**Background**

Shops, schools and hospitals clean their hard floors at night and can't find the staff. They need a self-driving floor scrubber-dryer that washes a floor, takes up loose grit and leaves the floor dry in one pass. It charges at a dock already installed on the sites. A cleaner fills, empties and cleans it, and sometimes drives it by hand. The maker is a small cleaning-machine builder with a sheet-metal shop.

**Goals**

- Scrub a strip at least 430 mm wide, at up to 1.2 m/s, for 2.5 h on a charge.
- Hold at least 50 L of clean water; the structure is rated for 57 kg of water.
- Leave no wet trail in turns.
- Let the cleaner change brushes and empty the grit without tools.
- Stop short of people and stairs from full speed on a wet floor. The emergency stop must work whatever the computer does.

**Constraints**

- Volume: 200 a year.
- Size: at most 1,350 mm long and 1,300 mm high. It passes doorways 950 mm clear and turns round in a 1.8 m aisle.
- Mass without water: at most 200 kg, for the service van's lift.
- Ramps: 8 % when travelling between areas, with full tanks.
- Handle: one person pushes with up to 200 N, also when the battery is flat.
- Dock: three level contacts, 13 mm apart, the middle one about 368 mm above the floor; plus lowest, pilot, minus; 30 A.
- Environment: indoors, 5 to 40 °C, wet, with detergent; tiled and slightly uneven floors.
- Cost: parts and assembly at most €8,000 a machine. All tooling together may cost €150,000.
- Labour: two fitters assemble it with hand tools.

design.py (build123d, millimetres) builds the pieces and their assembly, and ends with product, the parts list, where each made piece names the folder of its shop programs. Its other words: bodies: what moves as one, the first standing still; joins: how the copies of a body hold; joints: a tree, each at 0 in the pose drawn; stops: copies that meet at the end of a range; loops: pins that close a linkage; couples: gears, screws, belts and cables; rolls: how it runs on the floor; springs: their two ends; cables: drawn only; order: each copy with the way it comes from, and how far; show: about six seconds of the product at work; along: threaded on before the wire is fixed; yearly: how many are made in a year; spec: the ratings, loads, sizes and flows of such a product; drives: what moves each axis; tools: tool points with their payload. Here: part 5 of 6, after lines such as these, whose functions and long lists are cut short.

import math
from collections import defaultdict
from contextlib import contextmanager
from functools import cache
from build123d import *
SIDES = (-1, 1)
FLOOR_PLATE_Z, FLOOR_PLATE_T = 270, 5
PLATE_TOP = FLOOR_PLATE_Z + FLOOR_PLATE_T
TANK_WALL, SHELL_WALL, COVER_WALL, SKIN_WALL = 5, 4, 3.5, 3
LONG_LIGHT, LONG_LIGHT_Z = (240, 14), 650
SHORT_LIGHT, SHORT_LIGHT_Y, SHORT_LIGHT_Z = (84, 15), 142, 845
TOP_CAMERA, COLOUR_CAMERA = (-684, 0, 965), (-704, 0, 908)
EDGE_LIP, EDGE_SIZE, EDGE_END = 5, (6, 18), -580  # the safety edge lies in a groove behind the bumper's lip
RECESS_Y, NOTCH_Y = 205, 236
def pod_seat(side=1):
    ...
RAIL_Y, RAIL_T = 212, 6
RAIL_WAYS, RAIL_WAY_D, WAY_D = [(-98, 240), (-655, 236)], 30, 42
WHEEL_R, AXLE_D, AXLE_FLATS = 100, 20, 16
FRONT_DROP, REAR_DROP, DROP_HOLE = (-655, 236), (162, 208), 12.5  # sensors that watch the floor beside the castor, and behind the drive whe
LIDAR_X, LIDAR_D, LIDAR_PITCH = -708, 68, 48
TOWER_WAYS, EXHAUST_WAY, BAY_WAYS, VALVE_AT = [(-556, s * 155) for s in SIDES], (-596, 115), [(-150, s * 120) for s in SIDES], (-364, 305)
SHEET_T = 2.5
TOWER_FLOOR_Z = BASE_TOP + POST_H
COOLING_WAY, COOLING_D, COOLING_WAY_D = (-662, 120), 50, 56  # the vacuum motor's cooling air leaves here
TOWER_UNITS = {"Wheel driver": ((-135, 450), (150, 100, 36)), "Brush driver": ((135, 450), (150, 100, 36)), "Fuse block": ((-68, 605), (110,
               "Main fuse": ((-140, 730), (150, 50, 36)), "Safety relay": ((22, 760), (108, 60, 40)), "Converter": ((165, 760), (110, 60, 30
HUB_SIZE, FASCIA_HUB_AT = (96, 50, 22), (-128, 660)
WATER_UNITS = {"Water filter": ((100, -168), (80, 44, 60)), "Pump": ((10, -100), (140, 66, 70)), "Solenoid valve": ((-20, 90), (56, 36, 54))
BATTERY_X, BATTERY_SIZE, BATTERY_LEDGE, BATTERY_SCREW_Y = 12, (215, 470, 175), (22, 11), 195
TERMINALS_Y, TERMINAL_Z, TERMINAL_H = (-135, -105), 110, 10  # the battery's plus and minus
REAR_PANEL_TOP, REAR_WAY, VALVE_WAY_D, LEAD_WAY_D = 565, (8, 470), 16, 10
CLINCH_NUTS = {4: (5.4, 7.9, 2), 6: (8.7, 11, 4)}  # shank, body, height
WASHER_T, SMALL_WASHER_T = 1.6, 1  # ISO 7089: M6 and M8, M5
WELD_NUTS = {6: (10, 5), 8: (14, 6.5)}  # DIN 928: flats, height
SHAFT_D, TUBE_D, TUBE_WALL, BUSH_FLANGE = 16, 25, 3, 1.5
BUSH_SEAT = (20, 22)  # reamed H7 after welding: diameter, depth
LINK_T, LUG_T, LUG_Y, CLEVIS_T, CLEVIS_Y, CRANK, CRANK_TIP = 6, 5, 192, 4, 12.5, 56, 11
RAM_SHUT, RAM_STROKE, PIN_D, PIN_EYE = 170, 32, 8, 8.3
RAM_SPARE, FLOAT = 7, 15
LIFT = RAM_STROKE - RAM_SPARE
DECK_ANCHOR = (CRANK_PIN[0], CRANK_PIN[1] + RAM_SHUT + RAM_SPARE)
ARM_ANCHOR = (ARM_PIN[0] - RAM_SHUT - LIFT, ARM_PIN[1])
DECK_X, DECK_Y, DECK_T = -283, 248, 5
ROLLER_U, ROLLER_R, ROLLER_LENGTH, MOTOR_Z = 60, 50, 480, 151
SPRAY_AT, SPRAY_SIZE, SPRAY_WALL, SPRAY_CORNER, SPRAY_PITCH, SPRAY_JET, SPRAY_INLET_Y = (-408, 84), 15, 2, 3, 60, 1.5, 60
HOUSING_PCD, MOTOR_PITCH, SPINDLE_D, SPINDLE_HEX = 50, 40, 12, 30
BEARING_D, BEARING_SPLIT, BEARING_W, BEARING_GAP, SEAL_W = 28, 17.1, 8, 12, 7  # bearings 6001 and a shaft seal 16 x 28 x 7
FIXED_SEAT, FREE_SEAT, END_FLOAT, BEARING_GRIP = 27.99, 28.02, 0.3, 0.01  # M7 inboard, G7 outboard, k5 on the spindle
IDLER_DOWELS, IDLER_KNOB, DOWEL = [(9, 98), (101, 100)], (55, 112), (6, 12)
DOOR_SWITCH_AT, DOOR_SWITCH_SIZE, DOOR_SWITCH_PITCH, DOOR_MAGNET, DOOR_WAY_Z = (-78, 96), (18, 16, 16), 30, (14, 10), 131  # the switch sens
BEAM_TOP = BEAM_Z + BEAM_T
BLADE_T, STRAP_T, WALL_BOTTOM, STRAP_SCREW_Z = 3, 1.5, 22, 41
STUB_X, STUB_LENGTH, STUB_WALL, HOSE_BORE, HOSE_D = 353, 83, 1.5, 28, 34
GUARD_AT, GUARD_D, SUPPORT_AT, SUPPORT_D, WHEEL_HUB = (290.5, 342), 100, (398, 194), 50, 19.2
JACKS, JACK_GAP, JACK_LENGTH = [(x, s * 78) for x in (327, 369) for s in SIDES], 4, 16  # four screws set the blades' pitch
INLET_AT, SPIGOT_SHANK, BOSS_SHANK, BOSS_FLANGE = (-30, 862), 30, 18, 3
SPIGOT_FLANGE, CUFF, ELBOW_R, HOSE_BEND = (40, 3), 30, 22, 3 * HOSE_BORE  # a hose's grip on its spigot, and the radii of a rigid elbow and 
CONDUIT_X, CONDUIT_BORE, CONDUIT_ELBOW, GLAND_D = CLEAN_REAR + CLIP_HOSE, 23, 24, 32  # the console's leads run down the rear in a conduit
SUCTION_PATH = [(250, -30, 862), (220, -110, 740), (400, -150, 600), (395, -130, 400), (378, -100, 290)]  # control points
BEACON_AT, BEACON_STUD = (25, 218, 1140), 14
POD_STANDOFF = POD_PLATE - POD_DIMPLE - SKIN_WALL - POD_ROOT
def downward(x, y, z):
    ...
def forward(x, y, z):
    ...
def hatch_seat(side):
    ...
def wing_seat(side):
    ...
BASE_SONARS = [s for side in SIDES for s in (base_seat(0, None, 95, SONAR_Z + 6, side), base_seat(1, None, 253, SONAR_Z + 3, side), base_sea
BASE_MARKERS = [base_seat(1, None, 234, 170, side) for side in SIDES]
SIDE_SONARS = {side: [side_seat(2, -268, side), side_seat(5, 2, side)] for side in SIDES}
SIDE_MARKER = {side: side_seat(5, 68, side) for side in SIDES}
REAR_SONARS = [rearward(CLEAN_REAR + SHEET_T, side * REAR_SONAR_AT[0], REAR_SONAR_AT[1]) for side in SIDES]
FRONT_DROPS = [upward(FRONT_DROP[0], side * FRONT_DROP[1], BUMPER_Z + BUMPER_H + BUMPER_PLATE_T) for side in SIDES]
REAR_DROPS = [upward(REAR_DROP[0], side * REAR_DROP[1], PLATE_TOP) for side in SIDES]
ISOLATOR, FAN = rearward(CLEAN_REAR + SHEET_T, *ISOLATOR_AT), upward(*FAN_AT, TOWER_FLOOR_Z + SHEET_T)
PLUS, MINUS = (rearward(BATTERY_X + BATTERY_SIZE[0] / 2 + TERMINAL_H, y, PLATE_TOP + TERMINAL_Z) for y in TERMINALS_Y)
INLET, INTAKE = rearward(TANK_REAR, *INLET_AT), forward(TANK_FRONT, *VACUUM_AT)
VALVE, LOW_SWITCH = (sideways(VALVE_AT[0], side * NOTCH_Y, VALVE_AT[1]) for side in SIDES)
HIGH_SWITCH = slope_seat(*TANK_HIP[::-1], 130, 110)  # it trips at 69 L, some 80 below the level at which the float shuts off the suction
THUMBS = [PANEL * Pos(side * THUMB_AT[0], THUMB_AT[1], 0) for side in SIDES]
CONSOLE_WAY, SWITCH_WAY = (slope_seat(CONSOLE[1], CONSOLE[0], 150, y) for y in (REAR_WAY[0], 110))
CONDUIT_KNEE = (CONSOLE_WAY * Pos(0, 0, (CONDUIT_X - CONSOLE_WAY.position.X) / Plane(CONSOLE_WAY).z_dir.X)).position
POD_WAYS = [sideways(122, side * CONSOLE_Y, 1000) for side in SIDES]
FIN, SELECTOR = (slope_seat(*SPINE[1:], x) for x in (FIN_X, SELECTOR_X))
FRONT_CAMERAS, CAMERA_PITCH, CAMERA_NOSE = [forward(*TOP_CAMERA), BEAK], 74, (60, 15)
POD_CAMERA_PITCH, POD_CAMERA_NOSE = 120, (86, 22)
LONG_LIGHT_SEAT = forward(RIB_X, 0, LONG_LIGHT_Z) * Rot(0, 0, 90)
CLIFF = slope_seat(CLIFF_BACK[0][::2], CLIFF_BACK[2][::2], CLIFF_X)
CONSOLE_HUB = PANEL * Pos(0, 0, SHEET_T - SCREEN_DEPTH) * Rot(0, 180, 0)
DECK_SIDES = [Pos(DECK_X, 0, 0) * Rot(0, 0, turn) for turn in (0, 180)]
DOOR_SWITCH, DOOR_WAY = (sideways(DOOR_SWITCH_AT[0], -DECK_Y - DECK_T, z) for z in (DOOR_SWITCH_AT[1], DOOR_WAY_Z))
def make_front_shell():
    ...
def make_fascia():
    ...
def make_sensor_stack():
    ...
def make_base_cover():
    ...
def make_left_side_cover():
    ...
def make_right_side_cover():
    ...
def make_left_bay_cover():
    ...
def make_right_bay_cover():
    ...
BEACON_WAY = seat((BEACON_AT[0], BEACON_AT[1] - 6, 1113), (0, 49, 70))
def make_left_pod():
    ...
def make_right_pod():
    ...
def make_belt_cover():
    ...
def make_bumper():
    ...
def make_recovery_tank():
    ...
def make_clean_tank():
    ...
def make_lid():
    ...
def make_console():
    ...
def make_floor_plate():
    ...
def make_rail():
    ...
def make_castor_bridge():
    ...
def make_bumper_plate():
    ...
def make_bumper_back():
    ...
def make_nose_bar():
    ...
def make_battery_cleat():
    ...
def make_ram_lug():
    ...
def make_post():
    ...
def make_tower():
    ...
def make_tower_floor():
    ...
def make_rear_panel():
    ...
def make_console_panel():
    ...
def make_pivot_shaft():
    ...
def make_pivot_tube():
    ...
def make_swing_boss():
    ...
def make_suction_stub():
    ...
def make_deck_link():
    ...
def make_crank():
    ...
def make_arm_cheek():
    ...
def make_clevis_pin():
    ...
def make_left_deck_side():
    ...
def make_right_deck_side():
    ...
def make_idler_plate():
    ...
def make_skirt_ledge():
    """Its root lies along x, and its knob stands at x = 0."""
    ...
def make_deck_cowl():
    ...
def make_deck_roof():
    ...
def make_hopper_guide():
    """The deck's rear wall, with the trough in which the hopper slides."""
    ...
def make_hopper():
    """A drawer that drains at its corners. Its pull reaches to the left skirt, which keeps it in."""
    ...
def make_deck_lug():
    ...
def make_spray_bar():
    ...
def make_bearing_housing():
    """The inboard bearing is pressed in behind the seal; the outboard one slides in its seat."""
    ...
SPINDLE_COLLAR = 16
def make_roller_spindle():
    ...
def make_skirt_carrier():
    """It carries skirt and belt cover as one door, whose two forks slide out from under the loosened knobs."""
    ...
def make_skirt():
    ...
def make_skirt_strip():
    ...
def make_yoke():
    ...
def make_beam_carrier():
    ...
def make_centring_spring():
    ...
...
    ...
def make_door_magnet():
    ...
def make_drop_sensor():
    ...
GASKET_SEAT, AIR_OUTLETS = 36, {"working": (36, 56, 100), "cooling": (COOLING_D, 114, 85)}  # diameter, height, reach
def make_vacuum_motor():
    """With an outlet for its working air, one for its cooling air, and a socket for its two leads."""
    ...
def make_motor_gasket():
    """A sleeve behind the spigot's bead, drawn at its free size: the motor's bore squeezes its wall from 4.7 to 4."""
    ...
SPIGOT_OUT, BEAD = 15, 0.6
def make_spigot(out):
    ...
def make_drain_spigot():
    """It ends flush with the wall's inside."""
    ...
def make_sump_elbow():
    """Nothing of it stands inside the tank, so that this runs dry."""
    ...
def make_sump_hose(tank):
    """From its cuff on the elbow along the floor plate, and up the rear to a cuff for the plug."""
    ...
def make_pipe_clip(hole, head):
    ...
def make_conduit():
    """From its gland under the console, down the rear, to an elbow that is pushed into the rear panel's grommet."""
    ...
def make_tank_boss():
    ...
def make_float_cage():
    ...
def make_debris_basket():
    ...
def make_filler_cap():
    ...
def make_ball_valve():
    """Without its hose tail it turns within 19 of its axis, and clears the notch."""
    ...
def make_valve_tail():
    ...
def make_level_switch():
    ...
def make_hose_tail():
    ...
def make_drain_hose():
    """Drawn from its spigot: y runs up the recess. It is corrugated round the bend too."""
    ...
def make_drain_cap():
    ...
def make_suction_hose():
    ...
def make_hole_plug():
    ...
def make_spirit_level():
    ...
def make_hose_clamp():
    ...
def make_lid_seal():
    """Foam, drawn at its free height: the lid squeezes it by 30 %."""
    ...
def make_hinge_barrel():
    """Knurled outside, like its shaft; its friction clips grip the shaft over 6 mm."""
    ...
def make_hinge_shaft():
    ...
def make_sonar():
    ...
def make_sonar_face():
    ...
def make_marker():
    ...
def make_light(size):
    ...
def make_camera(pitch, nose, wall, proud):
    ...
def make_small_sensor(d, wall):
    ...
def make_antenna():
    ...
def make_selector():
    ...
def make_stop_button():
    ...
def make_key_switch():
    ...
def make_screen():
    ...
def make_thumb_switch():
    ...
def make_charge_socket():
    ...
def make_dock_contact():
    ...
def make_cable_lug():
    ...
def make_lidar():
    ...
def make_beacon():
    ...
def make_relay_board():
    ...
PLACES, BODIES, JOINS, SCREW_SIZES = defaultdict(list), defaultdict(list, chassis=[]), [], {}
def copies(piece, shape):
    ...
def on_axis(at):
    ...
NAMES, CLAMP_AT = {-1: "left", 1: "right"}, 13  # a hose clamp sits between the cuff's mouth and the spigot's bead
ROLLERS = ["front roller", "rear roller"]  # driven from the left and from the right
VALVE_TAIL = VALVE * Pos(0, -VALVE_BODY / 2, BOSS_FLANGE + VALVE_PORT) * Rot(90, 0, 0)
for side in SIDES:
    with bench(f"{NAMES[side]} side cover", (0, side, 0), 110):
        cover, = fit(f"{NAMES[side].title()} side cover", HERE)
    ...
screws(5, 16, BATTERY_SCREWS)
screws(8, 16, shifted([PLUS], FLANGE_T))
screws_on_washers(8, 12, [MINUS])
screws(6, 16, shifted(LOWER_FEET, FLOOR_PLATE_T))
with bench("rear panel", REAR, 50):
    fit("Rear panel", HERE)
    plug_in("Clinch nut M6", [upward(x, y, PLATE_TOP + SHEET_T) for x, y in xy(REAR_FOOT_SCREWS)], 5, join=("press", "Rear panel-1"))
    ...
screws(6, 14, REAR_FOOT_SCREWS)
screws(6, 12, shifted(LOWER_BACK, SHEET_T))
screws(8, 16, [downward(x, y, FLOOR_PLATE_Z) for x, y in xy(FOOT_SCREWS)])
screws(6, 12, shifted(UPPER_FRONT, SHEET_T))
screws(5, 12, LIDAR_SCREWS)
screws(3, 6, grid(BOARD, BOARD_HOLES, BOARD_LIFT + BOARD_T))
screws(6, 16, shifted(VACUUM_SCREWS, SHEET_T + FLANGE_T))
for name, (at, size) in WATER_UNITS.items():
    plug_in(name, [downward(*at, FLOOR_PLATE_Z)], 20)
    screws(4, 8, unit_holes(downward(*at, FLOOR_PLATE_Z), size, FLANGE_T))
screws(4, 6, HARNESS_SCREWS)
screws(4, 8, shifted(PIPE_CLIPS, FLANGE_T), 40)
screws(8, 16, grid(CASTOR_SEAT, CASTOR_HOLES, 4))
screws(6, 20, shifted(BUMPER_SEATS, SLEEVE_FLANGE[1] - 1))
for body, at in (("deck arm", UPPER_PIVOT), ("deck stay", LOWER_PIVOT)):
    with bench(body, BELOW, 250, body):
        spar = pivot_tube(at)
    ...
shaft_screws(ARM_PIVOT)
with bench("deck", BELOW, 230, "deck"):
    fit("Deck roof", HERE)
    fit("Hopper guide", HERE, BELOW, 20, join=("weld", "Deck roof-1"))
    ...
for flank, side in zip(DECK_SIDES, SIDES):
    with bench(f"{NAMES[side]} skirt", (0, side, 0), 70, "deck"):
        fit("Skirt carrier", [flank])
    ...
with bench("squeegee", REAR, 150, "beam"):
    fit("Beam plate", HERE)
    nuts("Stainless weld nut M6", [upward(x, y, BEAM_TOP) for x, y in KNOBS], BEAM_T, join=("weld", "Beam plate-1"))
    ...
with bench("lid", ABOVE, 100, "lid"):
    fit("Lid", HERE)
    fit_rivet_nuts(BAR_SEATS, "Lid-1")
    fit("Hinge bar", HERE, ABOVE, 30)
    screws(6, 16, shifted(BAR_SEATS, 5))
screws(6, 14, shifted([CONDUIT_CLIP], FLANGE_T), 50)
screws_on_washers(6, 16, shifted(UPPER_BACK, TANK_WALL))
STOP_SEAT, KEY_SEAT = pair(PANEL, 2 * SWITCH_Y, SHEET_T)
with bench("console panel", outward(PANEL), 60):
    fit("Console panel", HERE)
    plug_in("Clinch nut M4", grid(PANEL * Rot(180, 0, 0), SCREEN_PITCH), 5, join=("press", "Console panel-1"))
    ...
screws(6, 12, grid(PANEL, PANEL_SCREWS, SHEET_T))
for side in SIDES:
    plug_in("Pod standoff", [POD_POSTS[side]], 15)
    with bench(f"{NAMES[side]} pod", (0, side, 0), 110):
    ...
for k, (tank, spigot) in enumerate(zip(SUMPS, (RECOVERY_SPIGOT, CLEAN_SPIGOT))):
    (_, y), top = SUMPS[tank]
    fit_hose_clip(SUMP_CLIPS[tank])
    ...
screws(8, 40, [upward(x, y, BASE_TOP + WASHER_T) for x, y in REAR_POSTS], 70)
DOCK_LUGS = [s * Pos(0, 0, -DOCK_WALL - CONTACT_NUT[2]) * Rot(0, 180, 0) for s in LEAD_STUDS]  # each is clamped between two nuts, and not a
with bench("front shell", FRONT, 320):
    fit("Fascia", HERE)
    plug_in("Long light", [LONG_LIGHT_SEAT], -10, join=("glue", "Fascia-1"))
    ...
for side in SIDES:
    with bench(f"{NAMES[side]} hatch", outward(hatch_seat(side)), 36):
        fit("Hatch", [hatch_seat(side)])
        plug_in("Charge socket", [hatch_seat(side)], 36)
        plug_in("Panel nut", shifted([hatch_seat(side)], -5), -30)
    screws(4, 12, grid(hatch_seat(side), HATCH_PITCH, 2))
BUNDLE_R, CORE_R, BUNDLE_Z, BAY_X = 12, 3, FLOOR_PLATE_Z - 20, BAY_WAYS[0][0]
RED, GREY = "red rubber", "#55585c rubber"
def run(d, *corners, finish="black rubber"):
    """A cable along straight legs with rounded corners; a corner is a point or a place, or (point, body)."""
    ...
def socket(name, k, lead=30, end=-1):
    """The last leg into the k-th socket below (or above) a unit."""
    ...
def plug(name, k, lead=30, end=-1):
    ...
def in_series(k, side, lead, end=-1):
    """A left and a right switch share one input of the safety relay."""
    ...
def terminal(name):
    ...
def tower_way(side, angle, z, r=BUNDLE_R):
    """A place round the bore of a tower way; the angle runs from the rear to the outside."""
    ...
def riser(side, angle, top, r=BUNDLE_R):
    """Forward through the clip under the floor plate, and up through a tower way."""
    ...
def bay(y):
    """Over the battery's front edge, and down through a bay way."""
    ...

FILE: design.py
def rear(across):
    """Out of the console, down the conduit and into the battery bay."""
    y, z = REAR_WAY[0] + across, REAR_WAY[1]
    return [CONSOLE_WAY * Pos(-across, 0, -48), CONDUIT_KNEE + Vector(0, across, 0), (CONDUIT_X, y, z), (100, y, z)]


def behind(place, depth, lead=14, u=0, v=0):
    return [place * Pos(u, v, -depth), place * Pos(u, v, -depth - lead)]


def motor_lead(side):
    return [((DECK_X, side * (DECK_Y - 150 - more), MOTOR_Z + side * 12), "deck") for more in (0, 30)]


def door_lead(side):
    """From the top of a door switch, through the deck's side."""
    switch, way = (DECK_SIDES[side > 0] * place for place in (DOOR_SWITCH, DOOR_WAY))
    out = DOOR_SWITCH_SIZE[2] - 4
    return [(p, "deck") for p in (switch * Pos(0, DOOR_SWITCH_SIZE[1] / 2, out), way * Pos(0, 0, out), way * Pos(0, 0, -40))]


def lug_lead(k, lead):
    return [DOCK_LUGS[k] * Pos(18 + more, 0, 3) for more in (0, lead)]


def barb(name, end, lead=28):
    at, (w, h, d) = WATER_UNITS[name]
    return [downward(*at, FLOOR_PLATE_Z) * Pos(end * (w / 2 + 14 + more), 0, d - h / 2) for more in (lead, 0)]


def under(name):
    at, size = WATER_UNITS[name]
    return [(*at, FLOOR_PLATE_Z - size[2] + 1), (*at, FLOOR_PLATE_Z - size[2] - 20)]


# Battery, isolator, fuses and contactor
run(8, PLUS * Pos(-11, -FUSE_REACH, 18), PLUS * Pos(-57, -FUSE_REACH, 18), ISOLATOR * Pos(-12, -7, -39), finish=RED)
run(8, ISOLATOR * Pos(12, 0, -46), ISOLATOR * Pos(12, 0, -90), (0, -133, 460), *bay(-133), (-236, -158, 258), *riser(-1, 85, 322), (-600, -226, 496), (-600, -132, 662), *socket("Main fuse", 3, 34), finish=RED)
run(8, MINUS * Pos(0, 0, 6), MINUS * Pos(0, 0, 38), MINUS * Pos(0, 75, 38), (0, -124, 460), *bay(-124), (-248, -150, 250), *riser(-1, -88, 368), (-590, -108, 520), (-594, -114, 660), *socket("Main fuse", 2, 28))
run(4, (BATTERY_X - BATTERY_SIZE[0] / 2, -116, 380), (-134, -116, 370), *bay(-116)[3:], (-242, -148, 264), *riser(-1, 15, 354), (-562, -144, 520), (-568, -150, 764), *socket("Computer", 7, 12))
run(8, *plug("Main fuse", 7, 24), *socket("Contactor", 0, 24, 1), finish=RED)
run(8, *plug("Contactor", 0, 34), *socket("Fuse block", 5, 36), finish=RED)
run(8, *plug("Main fuse", 0, 24), *socket("Fuse block", 3, 24, 1))
run(7, *plug("Fuse block", 4, 24), *socket("Wheel driver", 1, 24, 1), finish=RED)
run(7, *plug("Fuse block", 3, 24), *socket("Wheel driver", 0, 24, 1))
run(7, *plug("Fuse block", 2, 56), *socket("Brush driver", 7, 24, 1), finish=RED)
run(7, *plug("Fuse block", 1, 40), *socket("Brush driver", 6, 28, 1))
run(7, *plug("Fuse block", 0, 30), (-530, 20, 545), *terminal("Supply")[1:], finish=GREY)

# Key, stop button, safety edge and the 12 V rail
run(6, *behind(KEY_SEAT, 22, 26), (178, 22, 1000), *rear(-7), (0, -109, 462), *bay(-109), (-250, -150, 258), *riser(-1, 45, 338), (-578, -118, 518), (-576, -100, 660), *socket("Main fuse", 1, 28), finish=GREY)
run(5, *behind(STOP_SEAT, 22, 42), (158, -16, 1008), *rear(6.5), (0, 121, 462), *bay(121), (-186, 160, 258), *riser(1, 48, 360), (-576, 160, 510), (-546, 142, 686), *socket("Safety relay", 0, 36), finish=GREY)
run(3, (EDGE_END - 6, 313, 58), (EDGE_END - 6, 250, 58), (-570, 232, 74), (-576, 228, 120), (-640, 232, 230), (RAIL_WAYS[1][0] + 7, 226, 240), (RAIL_WAYS[1][0] + 7, 160, 240), tower_way(1, 190, 240), tower_way(1, 190, 356), (-580, 66, 436), (-562, 34, 672), *socket("Safety relay", 1, 12))
run(5, *plug("Main fuse", 0, 12, 1), (-562, -52, 774), (-574, 6, 706), *socket("Safety relay", 3, 10), finish=GREY)
run(4, *plug("Safety relay", 2, 50), (-550, -20, 680), (-550, -200, 680), *socket("Contactor", 2, 40, 1))
run(3, *plug("Safety relay", 3, 16, 1), *socket("Computer", 0, 18))
run(7, *plug("Main fuse", 1, 30, 1), (-554, -78, 774), (-568, 58, 712), *socket("Converter", 5, 22), finish=GREY)
run(6, *plug("Converter", 0, 30, 1), (-600, 210, 900), (-600, 190, 985), (-560, 40, 1000), *socket("Computer", 0, 36, 1), finish=GREY)
run(3, *plug("Converter", 4, 18), (-542, 36, 684), (-602, -22, 392), FAN * Pos(0, 80, 20), FAN * Pos(0, 59, 20))

# The safety relay's other inputs: lidar, wheel driver, cliff sensor, deck doors and drop sensors
run(3, (LIDAR_X + 15, 10, PLATE_TOP + 60), (LIDAR_X + 15, 10, 400), (-588, 4, 648), *socket("Safety relay", 4, 18))
run(4, *plug("Wheel driver", 4, 18, 1), (-552, -114, 566), (-542, -32, 668), *socket("Safety relay", 5, 18))
run(3, *behind(CLIFF, SKIN_WALL + 14, 20), (-668, 38, 380), (-650, 42, 380), (-582, 46, 794), *socket("Safety relay", 0, 8, 1))
run(3, *door_lead(-1), ((-350, -80, 130), "deck"), ((-318, -74, 150), "deck"), (-322, -100, 196), (-368, -152, 244), *riser(-1, -60, 362, CORE_R), (-580, -100, 544), (-574, 16, 794), *in_series(1, -1, 8, 1))
run(3, *door_lead(1), ((-218, 180, 150), "deck"), (-284, 158, 216), (-350, 152, 246), *riser(1, -60, 318, CORE_R), (-594, 72, 390), (-598, 52, 520), (-574, 52, 800), *in_series(1, 1, 8, 1))
run(3, *behind(REAR_DROPS[0], -12, -30), (135, -212, 350), (136, -188, 466), (0, -102, 468), *bay(-104), (-262, -146, 245), (-272, -162, 247), *riser(-1, 60, 352, CORE_R), (-584, -156, 458), (-602, -112, 562), (-568, 4, 794), *in_series(2, -1, 8, 1))
run(3, *behind(REAR_DROPS[1], -12, -30), (132, 186, 456), (0, 88, 472), *bay(104), (-236, 130, 248), (-330, 152, 252), *riser(1, 60, 362, CORE_R), (-560, 144, 414), (-584, 88, 508), (-584, 48, 800), *in_series(2, 1, 14, 1))
run(3, *behind(FRONT_DROPS[0], -12, -30), (RAIL_WAYS[1][0], -FRONT_DROP[1], 228), (RAIL_WAYS[1][0], -170, 228), (-608, -160, 226), tower_way(-1, 180, 230, CORE_R), tower_way(-1, 180, 360, CORE_R), (-596, -106, 518), (-568, -18, 796), *in_series(4, -1, 8, 1))
run(3, *behind(FRONT_DROPS[1], -12, -30), (RAIL_WAYS[1][0], FRONT_DROP[1], 228), (RAIL_WAYS[1][0], 170, 228), (-608, 160, 226), tower_way(1, 180, 230, CORE_R), tower_way(1, 180, 340, CORE_R), (-578, 70, 528), (-578, 6, 798), *in_series(4, 1, 8, 1))

# Signals on the tower
run(3, *plug("Main fuse", 3, 20, 1), *socket("Computer", 5, 20))
run(4, *plug("Computer", 1, 6), (-560, -22, 780), (-540, 76, 682), *terminal("Control"))
run(4, *plug("Computer", 2, 20), (-560, -70, 790), (-560, -120, 530), *socket("Wheel driver", 3, 20, 1))
run(4, *plug("Wheel driver", 2, 14, 1), (-555, -102, 514), (-555, 100, 514), *socket("Brush driver", 5, 14, 1))
run(4, (LIDAR_X + 15, 0, PLATE_TOP + 60), (LIDAR_X + 15, 0, 400), (-626, -94, 760), *socket("Computer", 3, 12))

# Motors, rams and water units
run(4, *plug("Brush driver", 0, 34, 1), (-580, 200, 560), (-580, 210, 800), INTAKE * Pos(-95, 0, 113), INTAKE * Pos(-56, 0, 113), finish=RED)
run(4, *plug("Brush driver", 1, 30, 1), (-586, 197, 560), (-586, 207, 800), INTAKE * Pos(-95, 0, 124), INTAKE * Pos(-56, 0, 124))
run(10, (0, -198, WHEEL_R), (0, -160, WHEEL_R), (-90, -170, 190), (-172, -186, 238), (-266, -206, 250), *riser(-1, 130, 350), *socket("Wheel driver", 6, 24))
run(10, (0, 198, WHEEL_R), (0, 160, WHEEL_R), (-90, 170, 190), (-170, 184, 238), (-284, 206, 250), *riser(1, 130, 370), (-630, 176, 400), (-700, 170, 430), (-710, 60, 430), (-600, -60, 364), *socket("Wheel driver", 0, 36))
run(9, *motor_lead(-1), (-276, 54, 188), (-362, 132, 238), *riser(1, -130, 344), *socket("Brush driver", 3, 32), finish=GREY)
run(9, *motor_lead(1), (-294, -64, 194), (-372, -144, 230), *riser(-1, -130, 360), (-612, -116, 446), (-604, 38, 376), *socket("Brush driver", 7, 30), finish=GREY)
run(5, ((DECK_ANCHOR[0] - 45, 0, DECK_ANCHOR[1] - 28), "deck ram"), ((DECK_ANCHOR[0] - 45, 0, 440), "deck ram"), (-580, 60, 500), *terminal("Deck ram"), finish=GREY)
run(5, ((ARM_ANCHOR[0] + 28, 0, 185), "squeegee ram"), ((ARM_ANCHOR[0] - 30, 0, 185), "squeegee ram"), (-198, 70, 224), (-242, 98, 254), *riser(1, -88, 332), (-548, 60, 470), *terminal("Squeegee ram"), finish=GREY)
run(5, *under("Pump"), (-130, -88, 204), (-220, -102, 240), (-300, -130, 256), *riser(-1, -50, 360), (-570, -94, 464), (-626, 68, 504), (-606, 144, 506), *terminal("Pump"), finish=GREY)
run(3, *((x + 20, y, z) for x, y, z in under("Pump")), (-130, -100, 176), (-230, -110, 250), (-300, -140, 262), *riser(-1, -18, 360), (-570, -140, 520), (-570, -144, 780), *socket("Computer", 6, 24))
run(4, *under("Solenoid valve"), (-128, 104, 208), (-214, 116, 250), (-304, 128, 260), *riser(1, -58, 326), (-602, 226, 506), *terminal("Solenoid valve"))
run(3, LOW_SWITCH * Pos(0, 9.5, BOSS_FLANGE + 6), (VALVE_AT[0], NOTCH_Y + 12, 274), (VALVE_AT[0], NOTCH_Y + 12, 250), (-340, 226, 250), (-140, 230, 244), (RAIL_WAYS[0][0], 230, 240), (RAIL_WAYS[0][0], 190, 240), (-200, 180, 262), *riser(1, 15, 360), (-570, 190, 520), (-630, 180, 600), (-680, 120, 680), (-640, -60, 780), *socket("Computer", 4, 36))

# Ultrasonic sensors and markers hang on one bus on each side, and one at the rear
for side in SIDES:
    nose, corner, cheek = BASE_SONARS[3 * (side > 0):][:3]
    middle, tail = SIDE_SONARS[side]
    run(3, *behind(SIDE_MARKER[side], 12, 22), *behind(tail, 18, v=6)[::-1])
    run(3, *behind(tail, 18, v=-6), *behind(middle, 18, 20, v=-6)[::-1])
    run(3, *behind(middle, 18, 24, v=6), *behind(cheek, 18, v=6)[::-1])
    run(3, *behind(cheek, 18, 24, v=-6), *behind(corner, 18, 12, v=-6)[::-1])
    run(3, *behind(BASE_MARKERS[side > 0], 12, 10), (-690, side * 232, 190), *behind(corner, 18, 12)[::-1])
    run(3, *behind(corner, 18, 12, v=6), (RAIL_WAYS[1][0], side * 236, RAIL_WAYS[1][1]), (RAIL_WAYS[1][0], side * 150, RAIL_WAYS[1][1]), *behind(nose, 18, 24, v=6)[::-1])
run(3, *behind(BASE_SONARS[0], 18, 24, v=-6), (-620, -140, 230), tower_way(-1, 180, 236), tower_way(-1, 180, 360), (-620, -176, 440), (-620, -176, 760), *socket("Computer", 8, 24))
run(3, *behind(BASE_SONARS[3], 18, 24, v=-6), (-620, 140, 230), tower_way(1, 170, 232), tower_way(1, 170, 358), (-610, 160, 418), (-684, 146, 522), (-682, 62, 702), (-596, -32, 970), *socket("Computer", 1, 12, 1))
run(3, *behind(REAR_SONARS[0], 17, 14, 15), *behind(REAR_SONARS[1], 17, 14, -15)[::-1])
run(3, *behind(REAR_SONARS[1], 17, 24, v=8), (128, 156, 454), (0, 128, 460), *bay(128), (-254, 148, 256), *riser(1, -30, 312), (-556, 158, 484), (-570, 86, 550), (-576, 42, 784), (-582, -58, 972), *socket("Computer", 2, 14, 1))

# The console
run(7, *plug("Console hub", 2, 32), (180, 32, 952), *rear(0), (40, 24, 466), (0, 113, 462), *bay(113), (-280, 152, 252), *riser(1, 83, 366), (-590, 184, 478), (-682, 160, 568), (-680, 54, 756), (-608, -82, 964), *socket("Computer", 3, 34, 1), finish=GREY)

run(4, *plug("Console hub", 2, 18, 1), CONSOLE_HUB * Pos(30, 44, 34), CONSOLE_HUB * Pos(70, 36, 24), CONSOLE_HUB * Pos(70, 36, 0))
for side, thumb, way in zip(SIDES, THUMBS, POD_WAYS):
    run(3, *behind(thumb, 6 - SHEET_T, 16), thumb * Pos(-side * 50, 0, -22), *socket("Console hub", 2 - 2 * side, 12, 1))
    run(4, *plug("Console hub", 2 - 2 * side, 24), (166, side * 78, 1002), way * Pos(0, 0, -60), way * Pos(0, 0, 14), (70, side * 208, 946), *behind(pod_seat(side), SKIN_WALL + 20, 20)[::-1])
run(3, (BEACON_AT[0], BEACON_AT[1], BEACON_AT[2] - BEACON_STUD), BEACON_WAY * Pos(0, 0, 6), BEACON_WAY * Pos(0, 0, -20), (90, 200, 1030), POD_WAYS[1] * Pos(0, -4, 14), POD_WAYS[1] * Pos(0, -4, -60), (170, 40, 1060), *socket("Console hub", 1, 14, 1))
run(3, HIGH_SWITCH * Pos(0, 0, BOSS_FLANGE + 8), HIGH_SWITCH * Pos(0, 0, 30), (126, 110, 850), SWITCH_WAY * Pos(0, 0, 24), SWITCH_WAY * Pos(0, 0, -30), *socket("Console hub", 1, 20))

# The front shell: its signal leads meet in its hub. The hub's loom, the cliff sensor's lead and the dock's two leads hang in loops, so that the shell comes right off before they are unplugged
run(4, *behind(FRONT_CAMERAS[0], SHEET_T + 20, 20), (-660, -110, 900), *socket("Fascia hub", 2, 40, 1))
run(4, *behind(FRONT_CAMERAS[1], SHEET_T + 20, 30), (-680, -60, 800), *socket("Fascia hub", 4, 30, 1))
run(3, *behind(forward(*COLOUR_CAMERA), SHEET_T + 14, 20), (-670, -90, 860), *socket("Fascia hub", 3, 35, 1))
run(3, *behind(FIN, 0, 30), (-620, -140, 970), (-670, -160, 880), *socket("Fascia hub", 0, 30, 1))
run(3, *behind(SELECTOR, 22, 14), (-650, -120, 960), (-670, -144, 880), *socket("Fascia hub", 1, 30, 1))
run(3, *behind(wing_seat(1), SKIN_WALL + 6, 20), (-690, 100, 770), *behind(LONG_LIGHT_SEAT, SKIN_WALL + 6, 24, 100)[::-1])
run(3, *behind(wing_seat(-1), SKIN_WALL + 6, 20, 20), (-690, -70, 770), *behind(LONG_LIGHT_SEAT, SKIN_WALL + 6, 24, 80)[::-1])
run(3, *behind(LONG_LIGHT_SEAT, SKIN_WALL + 6, 24, -50), *socket("Fascia hub", 4, 24))
run(3, *lug_lead(1, 14), (-710, -22, 408), (-702, -108, 502), *socket("Fascia hub", 2, 36))
run(7, *plug("Fascia hub", 0, 62), (-700, -200, 440), (-630, -210, 440), (-626, -222, 762), *socket("Computer", 9, 16), finish=GREY)
run(5, *lug_lead(0, 26), (-684, -30, 406), (-654, -80, 564), (-650, -100, 900), (-596, -130, 900), (-586, -150, 790), *socket("Main fuse", 4, 20, 1), finish=RED)
run(5, *lug_lead(2, 24), (-682, -24, 460), (-632, -106, 562), (-650, -120, 900), (-596, -150, 900), (-592, -172, 798), *socket("Main fuse", 5, 20, 1))

# Each charging socket's lead has the slack to be unplugged outside the shell
run(11, *behind(hatch_seat(-1), 28, 40), (-650, -190, 560), (-670, -150, 600), (-640, -180, 790), *socket("Main fuse", 7, 38, 1))
run(11, *behind(hatch_seat(1), 28, 40), (-680, 200, 560), (-700, 100, 540), (-640, -60, 600), (-610, -150, 660), *socket("Main fuse", 5, 40))

# Clean water: valve, filter, pump, solenoid valve, spray bar. Dirty water: squeegee, suction hose. The vacuum motor's working air and cooling air
outlet = VALVE_TAIL * Pos(0, 0, 16)
x, y, _ = outlet.position
run(8, outlet, (x, y, 248), (-290, -234, 252), (RAIL_WAYS[0][0] - 4, y, RAIL_WAYS[0][1]), (-100, -178, 232), *barb("Water filter", -1, 28), finish="clear")
run(8, *barb("Water filter", 1, 28)[::-1], *barb("Pump", 1, 88), finish="clear")
run(8, *barb("Pump", -1, 30)[::-1], (-160, -90, 240), (-210, -80, 264), (-210, 76, 264), (-160, 86, 240), *barb("Solenoid valve", -1, 34), finish="clear")
spray = SPRAY_AT[0] - SPRAY_SIZE / 2 - 28
run(8, *barb("Solenoid valve", 1)[::-1], (46, 142, 230), (-126, 136, 218), (-238, 100, 234), (-390, 84, 250), ((-470, SPRAY_INLET_Y + 10, 160), "deck"), ((-472, SPRAY_INLET_Y, SPRAY_AT[1]), "deck"), ((spray, SPRAY_INLET_Y, SPRAY_AT[1]), "deck"), finish="clear")
cuff = Vector(SUCTION_PATH[-1])
run(HOSE_D, cuff, cuff + (cuff - Vector(SUCTION_PATH[-2])).normalized() * 40, ((STUB_X, 0, BEAM_TOP + 85), "beam"), ((STUB_X, 0, WALL_BOTTOM + STUB_LENGTH), "beam"), finish="white plastic")
for (d, height, reach), way, end in zip(AIR_OUTLETS.values(), (EXHAUST_WAY, COOLING_WAY), (262, TOWER_FLOOR_Z - 2)):
    mouth = (INTAKE * Pos(0, -reach, SHEET_T + height)).position
    run(d, mouth, mouth - Vector(0, 0, 100), (*way, 480), (*way, end))


# ---------------------------------------------------------------- the product

if __name__ == "__main__":
    assembly = Compound(children=[
        *copies("Front shell", make_front_shell()),  # Front shell
        *copies("Fascia", make_fascia()),  # Fascia
        *copies("Sensor stack", make_sensor_stack()),  # Sensor stack
        *copies("Base cover", make_base_cover()),  # Base cover
        *copies("Left side cover", make_left_side_cover()),  # Left side cover
        *copies("Right side cover", make_right_side_cover()),  # Right side cover
        *copies("Left bay cover", make_left_bay_cover()),  # Left bay cover
        *copies("Right bay cover", make_right_bay_cover()),  # Right bay cover
        *copies("Left pod", make_left_pod()),  # Left pod
        *copies("Right pod", make_right_pod()),  # Right pod
        *copies("Hose clip", make_hose_clip()),  # Hose clip
        *copies("Belt cover", make_belt_cover()),  # Belt cover
        *copies("Sonar bezel", make_sonar_bezel()),  # Sonar bezel
        *copies("Hatch", make_hatch()),  # Hatch
        *copies("Dock insert", make_dock_insert()),  # Dock insert
        *copies("Pod window", make_pod_window()),  # Pod window
        *copies("Recovery tank", make_recovery_tank()),  # Recovery tank
        *copies("Clean tank", make_clean_tank()),  # Clean tank
        *copies("Lid", make_lid()),  # Lid
        *copies("Console", make_console()),  # Console
        *copies("Bumper", make_bumper()),  # Bumper
        *copies("Skirt", make_skirt()),  # Skirt
        *copies("Rear blade", make_rear_blade()),  # Rear blade
        *copies("Front blade", make_front_blade()),  # Front blade
        *copies("Floor plate", make_floor_plate()),  # Floor plate
        *copies("Rail", make_rail()),  # Rail
        *copies("Castor bridge", make_castor_bridge()),  # Castor bridge
        *copies("Bumper plate", make_bumper_plate()),  # Bumper plate
        *copies("Bumper back", make_bumper_back()),  # Bumper back
        *copies("Nose bar", make_nose_bar()),  # Nose bar
        *copies("Battery cleat", make_battery_cleat()),  # Battery cleat
        *copies("Ram lug", make_ram_lug()),  # Ram lug
        *copies("Tower", make_tower()),  # Tower
        *copies("Tower floor", make_tower_floor()),  # Tower floor
        *copies("Pivot tube", make_pivot_tube()),  # Pivot tube
        *copies("Swing boss", make_swing_boss()),  # Swing boss
        *copies("Deck link", make_deck_link()),  # Deck link
        *copies("Crank", make_crank()),  # Crank
        *copies("Arm cheek", make_arm_cheek()),  # Arm cheek
        *copies("Yoke", make_yoke()),  # Yoke
        *copies("Beam carrier", make_beam_carrier()),  # Beam carrier
        *copies("Rear panel", make_rear_panel()),  # Rear panel
        *copies("Console panel", make_console_panel()),  # Console panel
        *copies("Hinge bar", make_hinge_bar()),  # Hinge bar
        *copies("Hinge block", make_hinge_block()),  # Hinge block
        *copies("Hinge angle", make_hinge_angle()),  # Hinge angle
        *copies("Bearing housing", make_bearing_housing()),  # Bearing housing
        *copies("Left deck side", make_left_deck_side()),  # Left deck side
        *copies("Right deck side", make_right_deck_side()),  # Right deck side
        *copies("Idler plate", make_idler_plate()),  # Idler plate
        *copies("Deck cowl", make_deck_cowl()),  # Deck cowl
        *copies("Deck roof", make_deck_roof()),  # Deck roof
        *copies("Hopper guide", make_hopper_guide()),  # Hopper guide
        *copies("Skirt ledge", make_skirt_ledge()),  # Skirt ledge
        *copies("Deck lug", make_deck_lug()),  # Deck lug
        *copies("Spray bar", make_spray_bar()),  # Spray bar
        *copies("Skirt carrier", make_skirt_carrier()),  # Skirt carrier
        *copies("Skirt strip", make_skirt_strip()),  # Skirt strip
        *copies("Hopper", make_hopper()),  # Hopper
        *copies("Beam plate", make_beam_plate()),  # Beam plate
        *copies("Channel plate", make_channel_plate()),  # Channel plate
        *copies("Suction stub", make_suction_stub()),  # Suction stub
        *copies("Rear wall", make_rear_wall()),  # Rear wall
        *copies("Front wall", make_front_wall()),  # Front wall
        *copies("Rear strap", make_rear_strap()),  # Rear strap
        *copies("Front strap", make_front_strap()),  # Front strap
        *copies("Centring spring", make_centring_spring()),  # Centring spring
        *copies("Pivot shaft", make_pivot_shaft()),  # Pivot shaft
        *copies("Clevis pin", make_clevis_pin()),  # Clevis pin
        *copies("Roller spindle", make_roller_spindle()),  # Roller spindle
        *copies("Post", make_post()),  # Post
        *copies("Guard wheel", make_guard_wheel()),  # Guard wheel
        *copies("Support wheel", make_support_wheel()),  # Support wheel
        *copies("Beacon foot", make_beacon_foot()),  # Beacon foot
        *copies("Relay board", make_relay_board()),  # Relay board
        *copies("Screw M8x40", make_screw(8, 40)),  # Screw M8x40
        *copies("Screw M4x8", make_screw(4, 8)),  # Screw M4x8
        *copies("Screw M6x20", make_screw(6, 20)),  # Screw M6x20
        *copies("Screw M5x16", make_screw(5, 16)),  # Screw M5x16
        *copies("Screw M6x16", make_screw(6, 16)),  # Screw M6x16
        *copies("Screw M6x14", make_screw(6, 14)),  # Screw M6x14
        *copies("Screw M6x12", make_screw(6, 12)),  # Screw M6x12
        *copies("Screw M8x16", make_screw(8, 16)),  # Screw M8x16
        *copies("Screw M5x12", make_screw(5, 12)),  # Screw M5x12
        *copies("Screw M3x6", make_screw(3, 6)),  # Screw M3x6
        *copies("Screw M4x6", make_screw(4, 6)),  # Screw M4x6
        *copies("Screw M8x20", make_screw(8, 20)),  # Screw M8x20
        *copies("Screw M8x12", make_screw(8, 12)),  # Screw M8x12
        *copies("Screw M8x6", make_screw(8, 6)),  # Screw M8x6
        *copies("Screw M4x10", make_screw(4, 10)),  # Screw M4x10
        *copies("Screw M3x10", make_screw(3, 10)),  # Screw M3x10
        *copies("Screw M3x8", make_screw(3, 8)),  # Screw M3x8
        *copies("Screw M4x12", make_screw(4, 12)),  # Screw M4x12
        *copies("Screw M5x14", make_screw(5, 14)),  # Screw M5x14
        *copies("Sunk screw M6x16", make_sunk_screw(6, 16)),  # Sunk screw M6x16
        *copies("Post bolt", make_cap_screw(65)),  # Post bolt
        *copies("Swing stop", make_cap_screw(16)),  # Swing stop
        *copies("Roll stop", make_cap_screw(16)),  # Roll stop
        *copies("Set screw", make_set_screw(4, 6)),  # Set screw
        *copies("Pitch screw", make_set_screw(6, JACK_LENGTH)),  # Pitch screw
        *copies("Dowel", make_dowel()),  # Dowel
        *copies("Lock nut M4", make_nylon_nut(4, 7, 3.2, 5)),  # Lock nut M4
        *copies("Lock nut M5", make_nylon_nut(5, 8, 4.7, 6.2)),  # Lock nut M5
        *copies("Stud M4", make_stud(4, 12)),  # Stud M4
        *copies("Thin nut M6", make_nut(6, 10, 3)),  # Thin nut M6
        *copies("Thin nut M8", make_nut(8, 13, 4)),  # Thin nut M8
        *copies("Contact nut", make_nut(*CONTACT_NUT)),  # Contact nut
        *copies("Cable lug", make_cable_lug()),  # Cable lug
        *copies("Washer M5", make_washer(5, SMALL_WASHER_T, 0.3)),  # Washer M5
        *copies("Washer M6", make_washer(6)),  # Washer M6
        *copies("Washer M8", make_washer(8)),  # Washer M8
        *copies("Clinch nut M4", make_clinch_nut(4)),  # Clinch nut M4
        *copies("Clinch nut M6", make_clinch_nut(6)),  # Clinch nut M6
        *copies("E-clip", make_e_clip()),  # E-clip
        *copies("Board standoff", make_board_standoff()),  # Board standoff
        *copies("Bearing outer ring", make_ring(BEARING_SPLIT, BEARING_D, BEARING_W)),  # Bearing outer ring
        *copies("Bearing inner ring", make_ring(SPINDLE_D - BEARING_GRIP, BEARING_SPLIT, BEARING_W)),  # Bearing inner ring
        *copies("Bearing spacer", make_ring(SPINDLE_D + 0.1, SPINDLE_COLLAR, BEARING_GAP)),  # Bearing spacer
        *copies("Shaft seal", make_shaft_seal()),  # Shaft seal
        *copies("Shim pack", make_shim_pack()),  # Shim pack
        *copies("Panel nut", make_nut(22, 27, 5)),  # Panel nut
        *copies("Sensor nut", make_nut(12, 17, 4)),  # Sensor nut
        *copies("Axle nut", make_nut(AXLE_D, 30, 10)),  # Axle nut
        *copies("Lock nut M8", make_nut(8, 13, 8)),  # Lock nut M8
        *copies("Lock nut M12", make_nut(12, 19, 12)),  # Lock nut M12
        *copies("Weld nut M6", make_weld_nut(6)),  # Weld nut M6
        *copies("Weld nut M8", make_weld_nut(8)),  # Weld nut M8
        *copies("Stainless weld nut M6", make_weld_nut(6)),  # Stainless weld nut M6
        *copies("Stainless weld nut M8", make_weld_nut(8)),  # Stainless weld nut M8
        *copies("Grommet 10", make_grommet(LEAD_WAY_D)),  # Grommet 10
        *copies("Grommet 16", make_grommet(VALVE_WAY_D)),  # Grommet 16
        *copies("Grommet 30", make_grommet(RAIL_WAY_D)),  # Grommet 30
        *copies("Grommet 42", make_grommet(WAY_D)),  # Grommet 42
        *copies("Grommet 56", make_grommet(COOLING_WAY_D)),  # Grommet 56
        *copies("Harness clip", make_harness_clip()),  # Harness clip
        *copies("Pipe clip", make_pipe_clip(4.5, 9)),  # Pipe clip
        *copies("Conduit clip", make_pipe_clip(6.6, 12)),  # Conduit clip
        *copies("Conduit", make_conduit()),  # Conduit
        *copies("Gland nut", make_nut(GLAND_D, 41, 6)),  # Gland nut
        *copies("Bumper sleeve", make_bumper_sleeve()),  # Bumper sleeve
        *copies("Deck pin", make_shoulder_screw(10, 10)),  # Deck pin
        *copies("Spring post", make_shoulder_screw(10, 10)),  # Spring post
        *copies("Wheel pin", make_shoulder_screw(10, 20)),  # Wheel pin
        *copies("Swing pin", make_shoulder_screw(16, 50)),  # Swing pin
        *copies("Tank insert", make_tank_insert()),  # Tank insert
        *copies("Rivet nut", make_rivet_nut()),  # Rivet nut
        *copies("Tank boss", make_tank_boss()),  # Tank boss
        *copies("Pod standoff", make_pod_standoff()),  # Pod standoff
        *copies("Idler knob", make_knob(25, 6, 12, 5, 10)),  # Idler knob
        *copies("Thumb knob", make_knob(30, 24, 14, 6, 8)),  # Thumb knob
        *copies("Squeegee knob", make_knob(40, 14, 18, 6, 20)),  # Squeegee knob
        *copies("Pivot bush", make_bush(SHAFT_D, BUSH_SEAT[0], 20, TUBE_D)),  # Pivot bush
        *copies("Link bush", make_bush(10, 12, LINK_T, 18)),  # Link bush
        *copies("Hub stator", make_hub_stator()),  # Hub stator
        *copies("Hub rotor", make_hub_rotor()),  # Hub rotor
        *copies("Brake lever", make_brake_lever()),  # Brake lever
        *copies("Tyre", make_tyre()),  # Tyre
        *copies("Castor plate", make_castor_plate()),  # Castor plate
        *copies("Castor fork", make_castor_fork()),  # Castor fork
        *copies("Castor wheels", make_castor_wheels()),  # Castor wheels
        *copies("Ram case", make_ram_case()),  # Ram case
        *copies("Ram rod", make_ram_rod()),  # Ram rod
        *copies("Brush motor", make_brush_motor()),  # Brush motor
        *copies("Motor shaft", make_motor_shaft()),  # Motor shaft
        *copies("Roller pulley", make_roller_pulley()),  # Roller pulley
        *copies("Motor pulley", make_motor_pulley()),  # Motor pulley
        *copies("Spindle collar", make_spindle_collar()),  # Spindle collar
        *copies("Belt", make_belt()),  # Belt
        *copies("Roller brush", make_roller_brush()),  # Roller brush
        *copies("Battery", make_battery()),  # Battery
        *copies("Terminal fuse", make_terminal_fuse()),  # Terminal fuse
        *copies("Isolator", make_isolator()),  # Isolator
        *copies("Main fuse", make_box_unit(TOWER_UNITS["Main fuse"][1])),  # Main fuse
        *copies("Contactor", make_box_unit(TOWER_UNITS["Contactor"][1])),  # Contactor
        *copies("Fuse block", make_box_unit(TOWER_UNITS["Fuse block"][1])),  # Fuse block
        *copies("Safety relay", make_box_unit(TOWER_UNITS["Safety relay"][1])),  # Safety relay
        *copies("Converter", make_box_unit(TOWER_UNITS["Converter"][1])),  # Converter
        *copies("Wheel driver", make_box_unit(TOWER_UNITS["Wheel driver"][1])),  # Wheel driver
        *copies("Brush driver", make_box_unit(TOWER_UNITS["Brush driver"][1])),  # Brush driver
        *copies("Computer", make_box_unit(TOWER_UNITS["Computer"][1])),  # Computer
        *copies("Fascia hub", make_box_unit(HUB_SIZE)),  # Fascia hub
        *copies("Console hub", make_box_unit(HUB_SIZE)),  # Console hub
        *copies("Fan", make_fan()),  # Fan
        *copies("Vacuum motor", make_vacuum_motor()),  # Vacuum motor
        *copies("Water filter", make_water_unit(WATER_UNITS["Water filter"][1])),  # Water filter
        *copies("Pump", make_water_unit(WATER_UNITS["Pump"][1])),  # Pump
        *copies("Solenoid valve", make_water_unit(WATER_UNITS["Solenoid valve"][1])),  # Solenoid valve
        *copies("Ball valve", make_ball_valve()),  # Ball valve
        *copies("Valve tail", make_valve_tail()),  # Valve tail
        *copies("Level switch", make_level_switch()),  # Level switch
        *copies("Hose tail", make_hose_tail()),  # Hose tail
        *copies("Filler cap", make_filler_cap()),  # Filler cap
        *copies("Spigot", make_spigot(SPIGOT_OUT)),  # Spigot
        *copies("Inlet spigot", make_spigot(SPIGOT_FLANGE[1] + CUFF)),  # Inlet spigot
        *copies("Sump elbow", make_sump_elbow()),  # Sump elbow
        *copies("Drain spigot", make_drain_spigot()),  # Drain spigot
        *copies("Float cage", make_float_cage()),  # Float cage
        *copies("Debris basket", make_debris_basket()),  # Debris basket
        *copies("Motor gasket", make_motor_gasket()),  # Motor gasket
        *copies("Lid seal", make_lid_seal()),  # Lid seal
        *copies("Roof seal", make_roof_seal()),  # Roof seal
        *copies("Drain hose", make_drain_hose()),  # Drain hose
        *copies("Recovery sump hose", make_sump_hose("Recovery")),  # Recovery sump hose
        *copies("Clean sump hose", make_sump_hose("Clean")),  # Clean sump hose
        *copies("Drain cap", make_drain_cap()),  # Drain cap
        *copies("Suction hose", make_suction_hose()),  # Suction hose
        *copies("Hose clamp", make_hose_clamp()),  # Hose clamp
        *copies("Hole plug", make_hole_plug()),  # Hole plug
        *copies("Spirit level", make_spirit_level()),  # Spirit level
        *copies("Hinge barrel", make_hinge_barrel()),  # Hinge barrel
        *copies("Hinge shaft", make_hinge_shaft()),  # Hinge shaft
        *copies("Sonar", make_sonar()),  # Sonar
        *copies("Sonar face", make_sonar_face()),  # Sonar face
        *copies("Marker", make_marker()),  # Marker
        *copies("Long light", make_light(LONG_LIGHT)),  # Long light
        *copies("Short light", make_light(SHORT_LIGHT)),  # Short light
        *copies("Depth camera", make_camera(CAMERA_PITCH, CAMERA_NOSE, SHEET_T, 1)),  # Depth camera
        *copies("Pod camera", make_camera(POD_CAMERA_PITCH, POD_CAMERA_NOSE, SKIN_WALL, 3)),  # Pod camera
        *copies("Colour camera", make_small_sensor(14, SHEET_T)),  # Colour camera
        *copies("Cliff sensor", make_small_sensor(12.5, SKIN_WALL)),  # Cliff sensor
        *copies("Drop sensor", make_drop_sensor()),  # Drop sensor
        *copies("Door switch", make_door_switch()),  # Door switch
        *copies("Door magnet", make_door_magnet()),  # Door magnet
        *copies("Safety edge", make_safety_edge()),  # Safety edge
        *copies("Lidar", make_lidar()),  # Lidar
        *copies("Antenna", make_antenna()),  # Antenna
        *copies("Selector", make_selector()),  # Selector
        *copies("Stop button", make_stop_button()),  # Stop button
        *copies("Key switch", make_key_switch()),  # Key switch
        *copies("Screen", make_screen()),  # Screen
        *copies("Thumb switch", make_thumb_switch()),  # Thumb switch
        *copies("Charge socket", make_charge_socket()),  # Charge socket
        *copies("Dock contact", make_dock_contact()),  # Dock contact
        *copies("Beacon", make_beacon()),  # Beacon
    ])


def made(material, finish, *names):
    return {name: {"folder": name.lower().replace(" ", "_"), "material": material, "finish": finish} for name in names}


def thread(d, start, end, male=False, pitch=None):
    return {"male": male, "d": d, "pitch": pitch or {3: 0.5, 4: 0.7, 5: 0.8, 6: 1, 8: 1.25, 12: 1.75, 20: 2.5, 22: 1.5}[d], "from": list(start), "to": list(end)}


def stud(d, length):
    return thread(d, (0, 0, 0), (0, 0, -length), True)


def tapped(d, points, start, end):
    return [thread(d, (x, y, start), (x, y, end)) for x, y in points]


def bought(name, finish, grams, *threads, **more):
    return {"bought": name, "finish": finish, "grams": grams, **({"threads": list(threads)} if threads else {}), **more}


def weld_nut(d, finish, material):
    return bought(f"square weld nut DIN 928 M{d}, {material}", finish, round(d ** 3 / 70), thread(d, (0, 0, 0), (0, 0, WELD_NUTS[d][1])), material=material)


def stroke(tool, at, axis):
    return {"name": f"{tool} lift", "type": "slide", "on": f"{tool} ram", "moves": f"{tool} rod", "at": on_axis(at), "axis": list(axis), "range": [-RAM_SPARE, LIFT], "after": {f"{tool} ram.slide": 0}}


def floating(ram, at, axis):
    """A ram's anchor pin in the slots of its lugs: the floor pushes it along them, and the tool's weight brings it back."""
    return {"name": ram, "type": "turn-slide", "on": "chassis", "moves": ram, "at": on_axis(at), "axis": list(axis), "about": [0, 1, 0], "range": {"slide": [0, FLOAT]}, "holds_by": "load"}


def lifted(by):
    return {"deck lift": by, "squeegee lift": by, "deck ram.slide": 0, "squeegee ram.slide": 0}


def scrubbing(roll, swing):
    return {"roll": roll, "front roller": -3 * roll, "rear roller": 3 * roll, "squeegee": swing, **{f"{name} support wheel": -round(math.degrees(2 * roll / SUPPORT_D)) for name in NAMES.values()}}


def set_thread(piece, radius):
    r, z = SET_SCREWS[piece]
    return thread(4, (0, radius, z), (0, r, z))


def hinge(name, on, at, axis=(0, 1, 0), **more):
    return {"name": name, "type": "hinge", "on": on, "moves": name, "at": list(at), "axis": list(axis), **more}


TANK_GREY, BLACK, STEEL = "#9fa3a6 plastic", "black plastic", "stainless steel"
HUB_MOTOR = "hub motor wheel 200 mm 24 V 250 W with planetary gearbox 5:1, encoder and spring-applied brake with latching hand release"
RAM, BRUSH_MOTOR = f"linear actuator 24 V 30 W 750 N, {RAM_STROKE} mm stroke, self-locking, with end switches", "DC motor 24 V 250 W 2100 rpm, IP65"
CASTOR, TORQUE_HINGE, SONAR = "twin-wheel swivel castor 100 mm", "knurled torque hinge insert 16 mm 6 N m", "ultrasonic sensor pair 12 V 0.5 W"
BEARING = "stainless ball bearing S6001-2RS 12 x 28 x 8, sealed on both sides"
DARK_SCREWS = [(3, 8), (3, 10), (4, 12), (5, 12), (5, 14), (8, 6)]
ROLLER_X = dict(zip(ROLLERS, (DECK_X - ROLLER_U, DECK_X + ROLLER_U)))

product = {
    "name": "Autonomous floor scrubber",
    "yearly": 200,
    "pieces": {
        **made("ABS", "#c3c6ca paint", "Front shell"),
        **made("ABS", "#2a2826 plastic", "Fascia", "Sensor stack"),
        **made("ABS", "#b4b7bb paint", "Base cover", "Left side cover", "Right side cover"),
        **made("ABS", TANK_GREY, "Left bay cover", "Right bay cover", "Left pod", "Right pod", "Hose clip"),
        **made("ABS", BLACK, "Belt cover", "Sonar bezel", "Hatch", "Pod window"),
        **made("ABS V0", BLACK, "Dock insert"),
        **made("HDPE", TANK_GREY, "Recovery tank", "Clean tank", "Lid", "Console"),
        **made("rubber EPDM", "#3a3a3a rubber", "Bumper"),
        **made("rubber NR", "#d9606a rubber", "Skirt"),
        **made("rubber NBR", "#2f9fbf rubber", "Rear blade", "Front blade"),
        **made("mild steel S235", "black paint", "Floor plate", "Rail", "Castor bridge", "Bumper plate", "Bumper back", "Nose bar", "Battery cleat", "Ram lug", "Tower", "Tower floor", "Pivot tube", "Swing boss", "Deck link", "Crank", "Arm cheek", "Yoke", "Beam carrier"),
        **made("mild steel S235", "#9fa3a6 paint", "Rear panel"),
        **made("aluminium 5052-H32", "#2a2826 paint", "Console panel"),
        **made("aluminium 6063-T6", "#9fa3a6 paint", "Hinge bar", "Hinge block", "Hinge angle"),
        **made("aluminium 6061-T6", "aluminium", "Bearing housing"),
        **made("stainless steel 304", "black paint", "Left deck side", "Right deck side", "Idler plate", "Deck cowl", "Deck roof", "Hopper guide", "Skirt ledge", "Deck lug", "Spray bar", "Skirt carrier", "Skirt strip", "Hopper"),
        **made("stainless steel 304", STEEL, "Beam plate", "Channel plate", "Suction stub", "Rear wall", "Front wall", "Rear strap", "Front strap", "Centring spring"),
        **made("stainless steel 303", STEEL, "Pivot shaft", "Clevis pin", "Roller spindle"),
        **made("acetal (POM)", BLACK, "Post"),
        **made("acetal (POM)", "white plastic", "Guard wheel", "Support wheel"),
        **made("PA12", TANK_GREY, "Beacon foot"),
        **made("FR4", "green plastic", "Relay board"),
        **{name: {"bought": f"ISO7380 M{d}x{length}", "finish": "blackened steel" if (d, length) in DARK_SCREWS else STEEL} for name, (d, length) in SCREW_SIZES.items()},
        "Post bolt": {"bought": "ISO4762 M8x65"},
        "Sunk screw M6x16": {"bought": "ISO10642 M6x16", "finish": STEEL},
        **{name: {"bought": "ISO4762 M8x16", "finish": STEEL} for name in ("Swing stop", "Roll stop")},
        "Set screw": {"bought": "ISO4026 M4x6"},
        "Pitch screw": {"bought": f"ISO4026 M6x{JACK_LENGTH}", "finish": STEEL},
        "Dowel": {"bought": f"ISO2338 {DOWEL[0]}x{DOWEL[1]}", "finish": STEEL},
        **{f"Lock nut M{d}": {"bought": f"ISO10511 M{d}", "finish": STEEL} for d in (4, 5)},
        "Stud M4": {"bought": "STUD M4x12"},
        **{f"Thin nut M{d}": {"bought": f"ISO4035 M{d}", "finish": STEEL} for d in (6, 8)},
        "Contact nut": {"bought": "ISO4032 M4"},
        "Cable lug": bought("ring cable lug M4 for 6 mm2, tinned copper", "tin", 2),
        **{f"Washer M{d}": {"bought": f"ISO7089 M{d}", "finish": STEEL} for d in (5, 6, 8)},
        **{f"Clinch nut M{d}": {"bought": f"CLINCH M{d}"} for d in CLINCH_NUTS},
        "E-clip": {"bought": "DIN6799 6"},
        "Board standoff": {"bought": "STANDOFF M3x10"},
        "Bearing outer ring": bought(BEARING, STEEL, 15),

        "Bearing inner ring": bought(BEARING, STEEL, 7),
        "Bearing spacer": bought("stainless spacer sleeve 12.1 x 16 x 12", STEEL, 8),
        "Shaft seal": bought("radial shaft seal 16 x 28 x 7 with dust lip and stainless spring", "black rubber", 4, material="rubber NBR"),
        "Shim pack": bought("slotted peelable shim 8.4 x 25 x 3, peeled to fit", STEEL, 6),
        "Sensor nut": bought("sensor nut M12 x 1", STEEL, 3, thread(12, (0, 0, 0), (0, 0, 4), pitch=1)),
        "Panel nut": bought("lock nut M22 x 1.5", BLACK, 3, thread(22, (0, 0, 0), (0, 0, 5))),
        "Axle nut": bought("thin all-metal lock nut M20", "zinc steel", 35, thread(AXLE_D, (0, 0, 0), (0, 0, 10))),
        **{f"Lock nut M{d}": bought(f"all-metal lock nut DIN 980 M{d}", STEEL, grams, thread(d, (0, 0, 0), (0, 0, d))) for d, grams in ((8, 5), (12, 17))},
        **{f"Weld nut M{d}": weld_nut(d, "steel", "mild steel S235") for d in (6, 8)},
        **{f"Stainless weld nut M{d}": weld_nut(d, STEEL, "stainless steel 304") for d in (6, 8)},
        **{f"Grommet {d}": bought(f"sleeve grommet for a {d} mm hole", "black rubber", round(d / 12), material="rubber EPDM") for d in (LEAD_WAY_D, VALVE_WAY_D, RAIL_WAY_D, WAY_D, COOLING_WAY_D)},
        "Harness clip": bought("nylon P-clip 36 mm", BLACK, 4),
        "Pipe clip": bought("snap-in pipe clip 28 mm", BLACK, 7, material="PP"),
        "Conduit clip": bought("snap-in pipe clip 28 mm for an M6 screw", BLACK, 7, material="PP"),
        "Conduit": bought("liquid-tight flexible cable conduit 28 mm with gland M32 and push-in elbow", BLACK, 130, thread(GLAND_D, CONSOLE_WAY.position, (CONSOLE_WAY * Pos(0, 0, -14)).position, True, 1.5), material="PA6"),
        "Gland nut": bought("lock nut M32 x 1.5", BLACK, 5, thread(GLAND_D, (0, 0, 0), (0, 0, 6), pitch=1.5)),
        "Bumper sleeve": bought("flanged spacer sleeve 6.6 x 9 x 10.5", "zinc steel", 3),
        **{name: bought("shoulder screw ISO 7379 10 x 10, M8, black stainless", "blackened steel", 20, stud(8, 13)) for name in ("Deck pin", "Spring post")},
        "Wheel pin": bought("shoulder screw ISO 7379 10 x 20, M8", STEEL, 26, stud(8, 13)),
        "Swing pin": bought("shoulder screw ISO 7379 16 x 50, M12", STEEL, 128, stud(12, 18)),
        "Tank insert": bought("blind spin-weld insert with stainless thread M6", TANK_GREY, 7, thread(6, (0, 0, 0), (0, 0, -15)), material="HDPE"),
        "Rivet nut": bought("closed-end rivet nut M6 with small head", STEEL, 5, thread(6, (0, 0, 0), (0, 0, -15))),  # its head and the bulb that is set behind the wall are left off
        "Tank boss": bought("spin-weld boss with brass thread M12", TANK_GREY, 8, thread(12, (0, 0, BOSS_FLANGE), (0, 0, BOSS_FLANGE - 12)), material="HDPE"),
        "Pod standoff": bought("hexagon spacer M6 x 60", STEEL, 38, stud(6, 10), thread(6, (0, 0, POD_STANDOFF), (0, 0, POD_STANDOFF - 14))),
        "Idler knob": bought("lobed knob 25 mm, M5 x 10", BLACK, 8, stud(5, 10)),
        "Thumb knob": bought("lobed knob 30 mm with long neck, M6 x 8", BLACK, 16, stud(6, 8)),
        "Squeegee knob": bought("lobed knob 40 mm, M6 x 20", BLACK, 24, stud(6, 20)),
        "Pivot bush": bought("flanged polymer bush 16 x 20 x 20", BLACK, 4),
        "Link bush": bought("flanged polymer bush 10 x 12 x 6", BLACK, 1),
        "Hub stator": bought(HUB_MOTOR, "steel", 2900, thread(AXLE_D, (0, 0, -RAIL_T), (0, 0, -20), True)),
        "Hub rotor": bought(HUB_MOTOR, "aluminium", 1900),
        "Brake lever": bought(HUB_MOTOR, "zinc steel", 130),
        "Tyre": bought(HUB_MOTOR, "#a9adb0 rubber", 550, material="TPU"),
        "Castor plate": bought(CASTOR, "zinc steel", 400),
        "Castor fork": bought(CASTOR, "zinc steel", 450),
        "Castor wheels": bought(CASTOR, "#a9adb0 rubber", 600),
        "Ram case": bought(RAM, "aluminium", 750),
        "Ram rod": bought(RAM, "chrome", 150),
        "Brush motor": bought(BRUSH_MOTOR, "black paint", 2770, *tapped(5, MOTOR_HOLES, 0, -10)),
        "Motor shaft": bought(BRUSH_MOTOR, "steel", 28),
        "Roller pulley": bought("multi-rib pulley 6PJ 48 mm, bore 12", "aluminium", 75, set_thread("Roller pulley", 13)),
        "Motor pulley": bought("multi-rib pulley 6PJ 20 mm, bore 8", "steel", 36, set_thread("Motor pulley", 9.5)),
        "Spindle collar": bought("stepped shaft collar, bore 12", STEEL, 38, set_thread("Spindle collar", 13)),
        "Belt": bought("multi-rib belt 6PJ 343 (135J)", "black rubber", 17, material="rubber"),
        "Roller brush": bought("roller brush 100 x 480, hexagon drive 30", "white plastic", 1300),
        "Battery": bought("LiFePO4 battery 25.6 V 120 Ah with protection, thermistor and CAN port", BLACK, 28000, *(thread(8, (BATTERY_SIZE[0] / 2 + TERMINAL_H, y, TERMINAL_Z), (BATTERY_SIZE[0] / 2 + TERMINAL_H - 14, y, TERMINAL_Z)) for y in TERMINALS_Y)),
        "Terminal fuse": bought("battery terminal fuse 58 V 100 A in its covered holder", BLACK, 90),
        "Isolator": bought("battery isolator switch 48 V 275 A", "red plastic", 190),
        "Main fuse": bought("distribution unit 32 V with 80 A main fuse, 10 A key fuse, and a 40 A fuse, blocking diode and pilot output for each charging input", BLACK, 380),
        "Fuse block": bought("fuse block 32 V with minus bar, fuses 50 A, 60 A and 10 A", BLACK, 200),
        "Safety relay": bought("configurable safety relay 24 V 5 W with two-channel inputs, watchdog, speed and direction monitor and reset input", "yellow plastic", 300),
        "Contactor": bought("contactor 24 V 100 A", BLACK, 400),
        "Converter": bought("DC converter 24 V to 12 V 150 W", "aluminium", 380),
        "Wheel driver": bought("two-axis servo driver 24 V 2 x 30 A with brake outputs, safe-stop inputs and encoder outputs", "aluminium", 650),
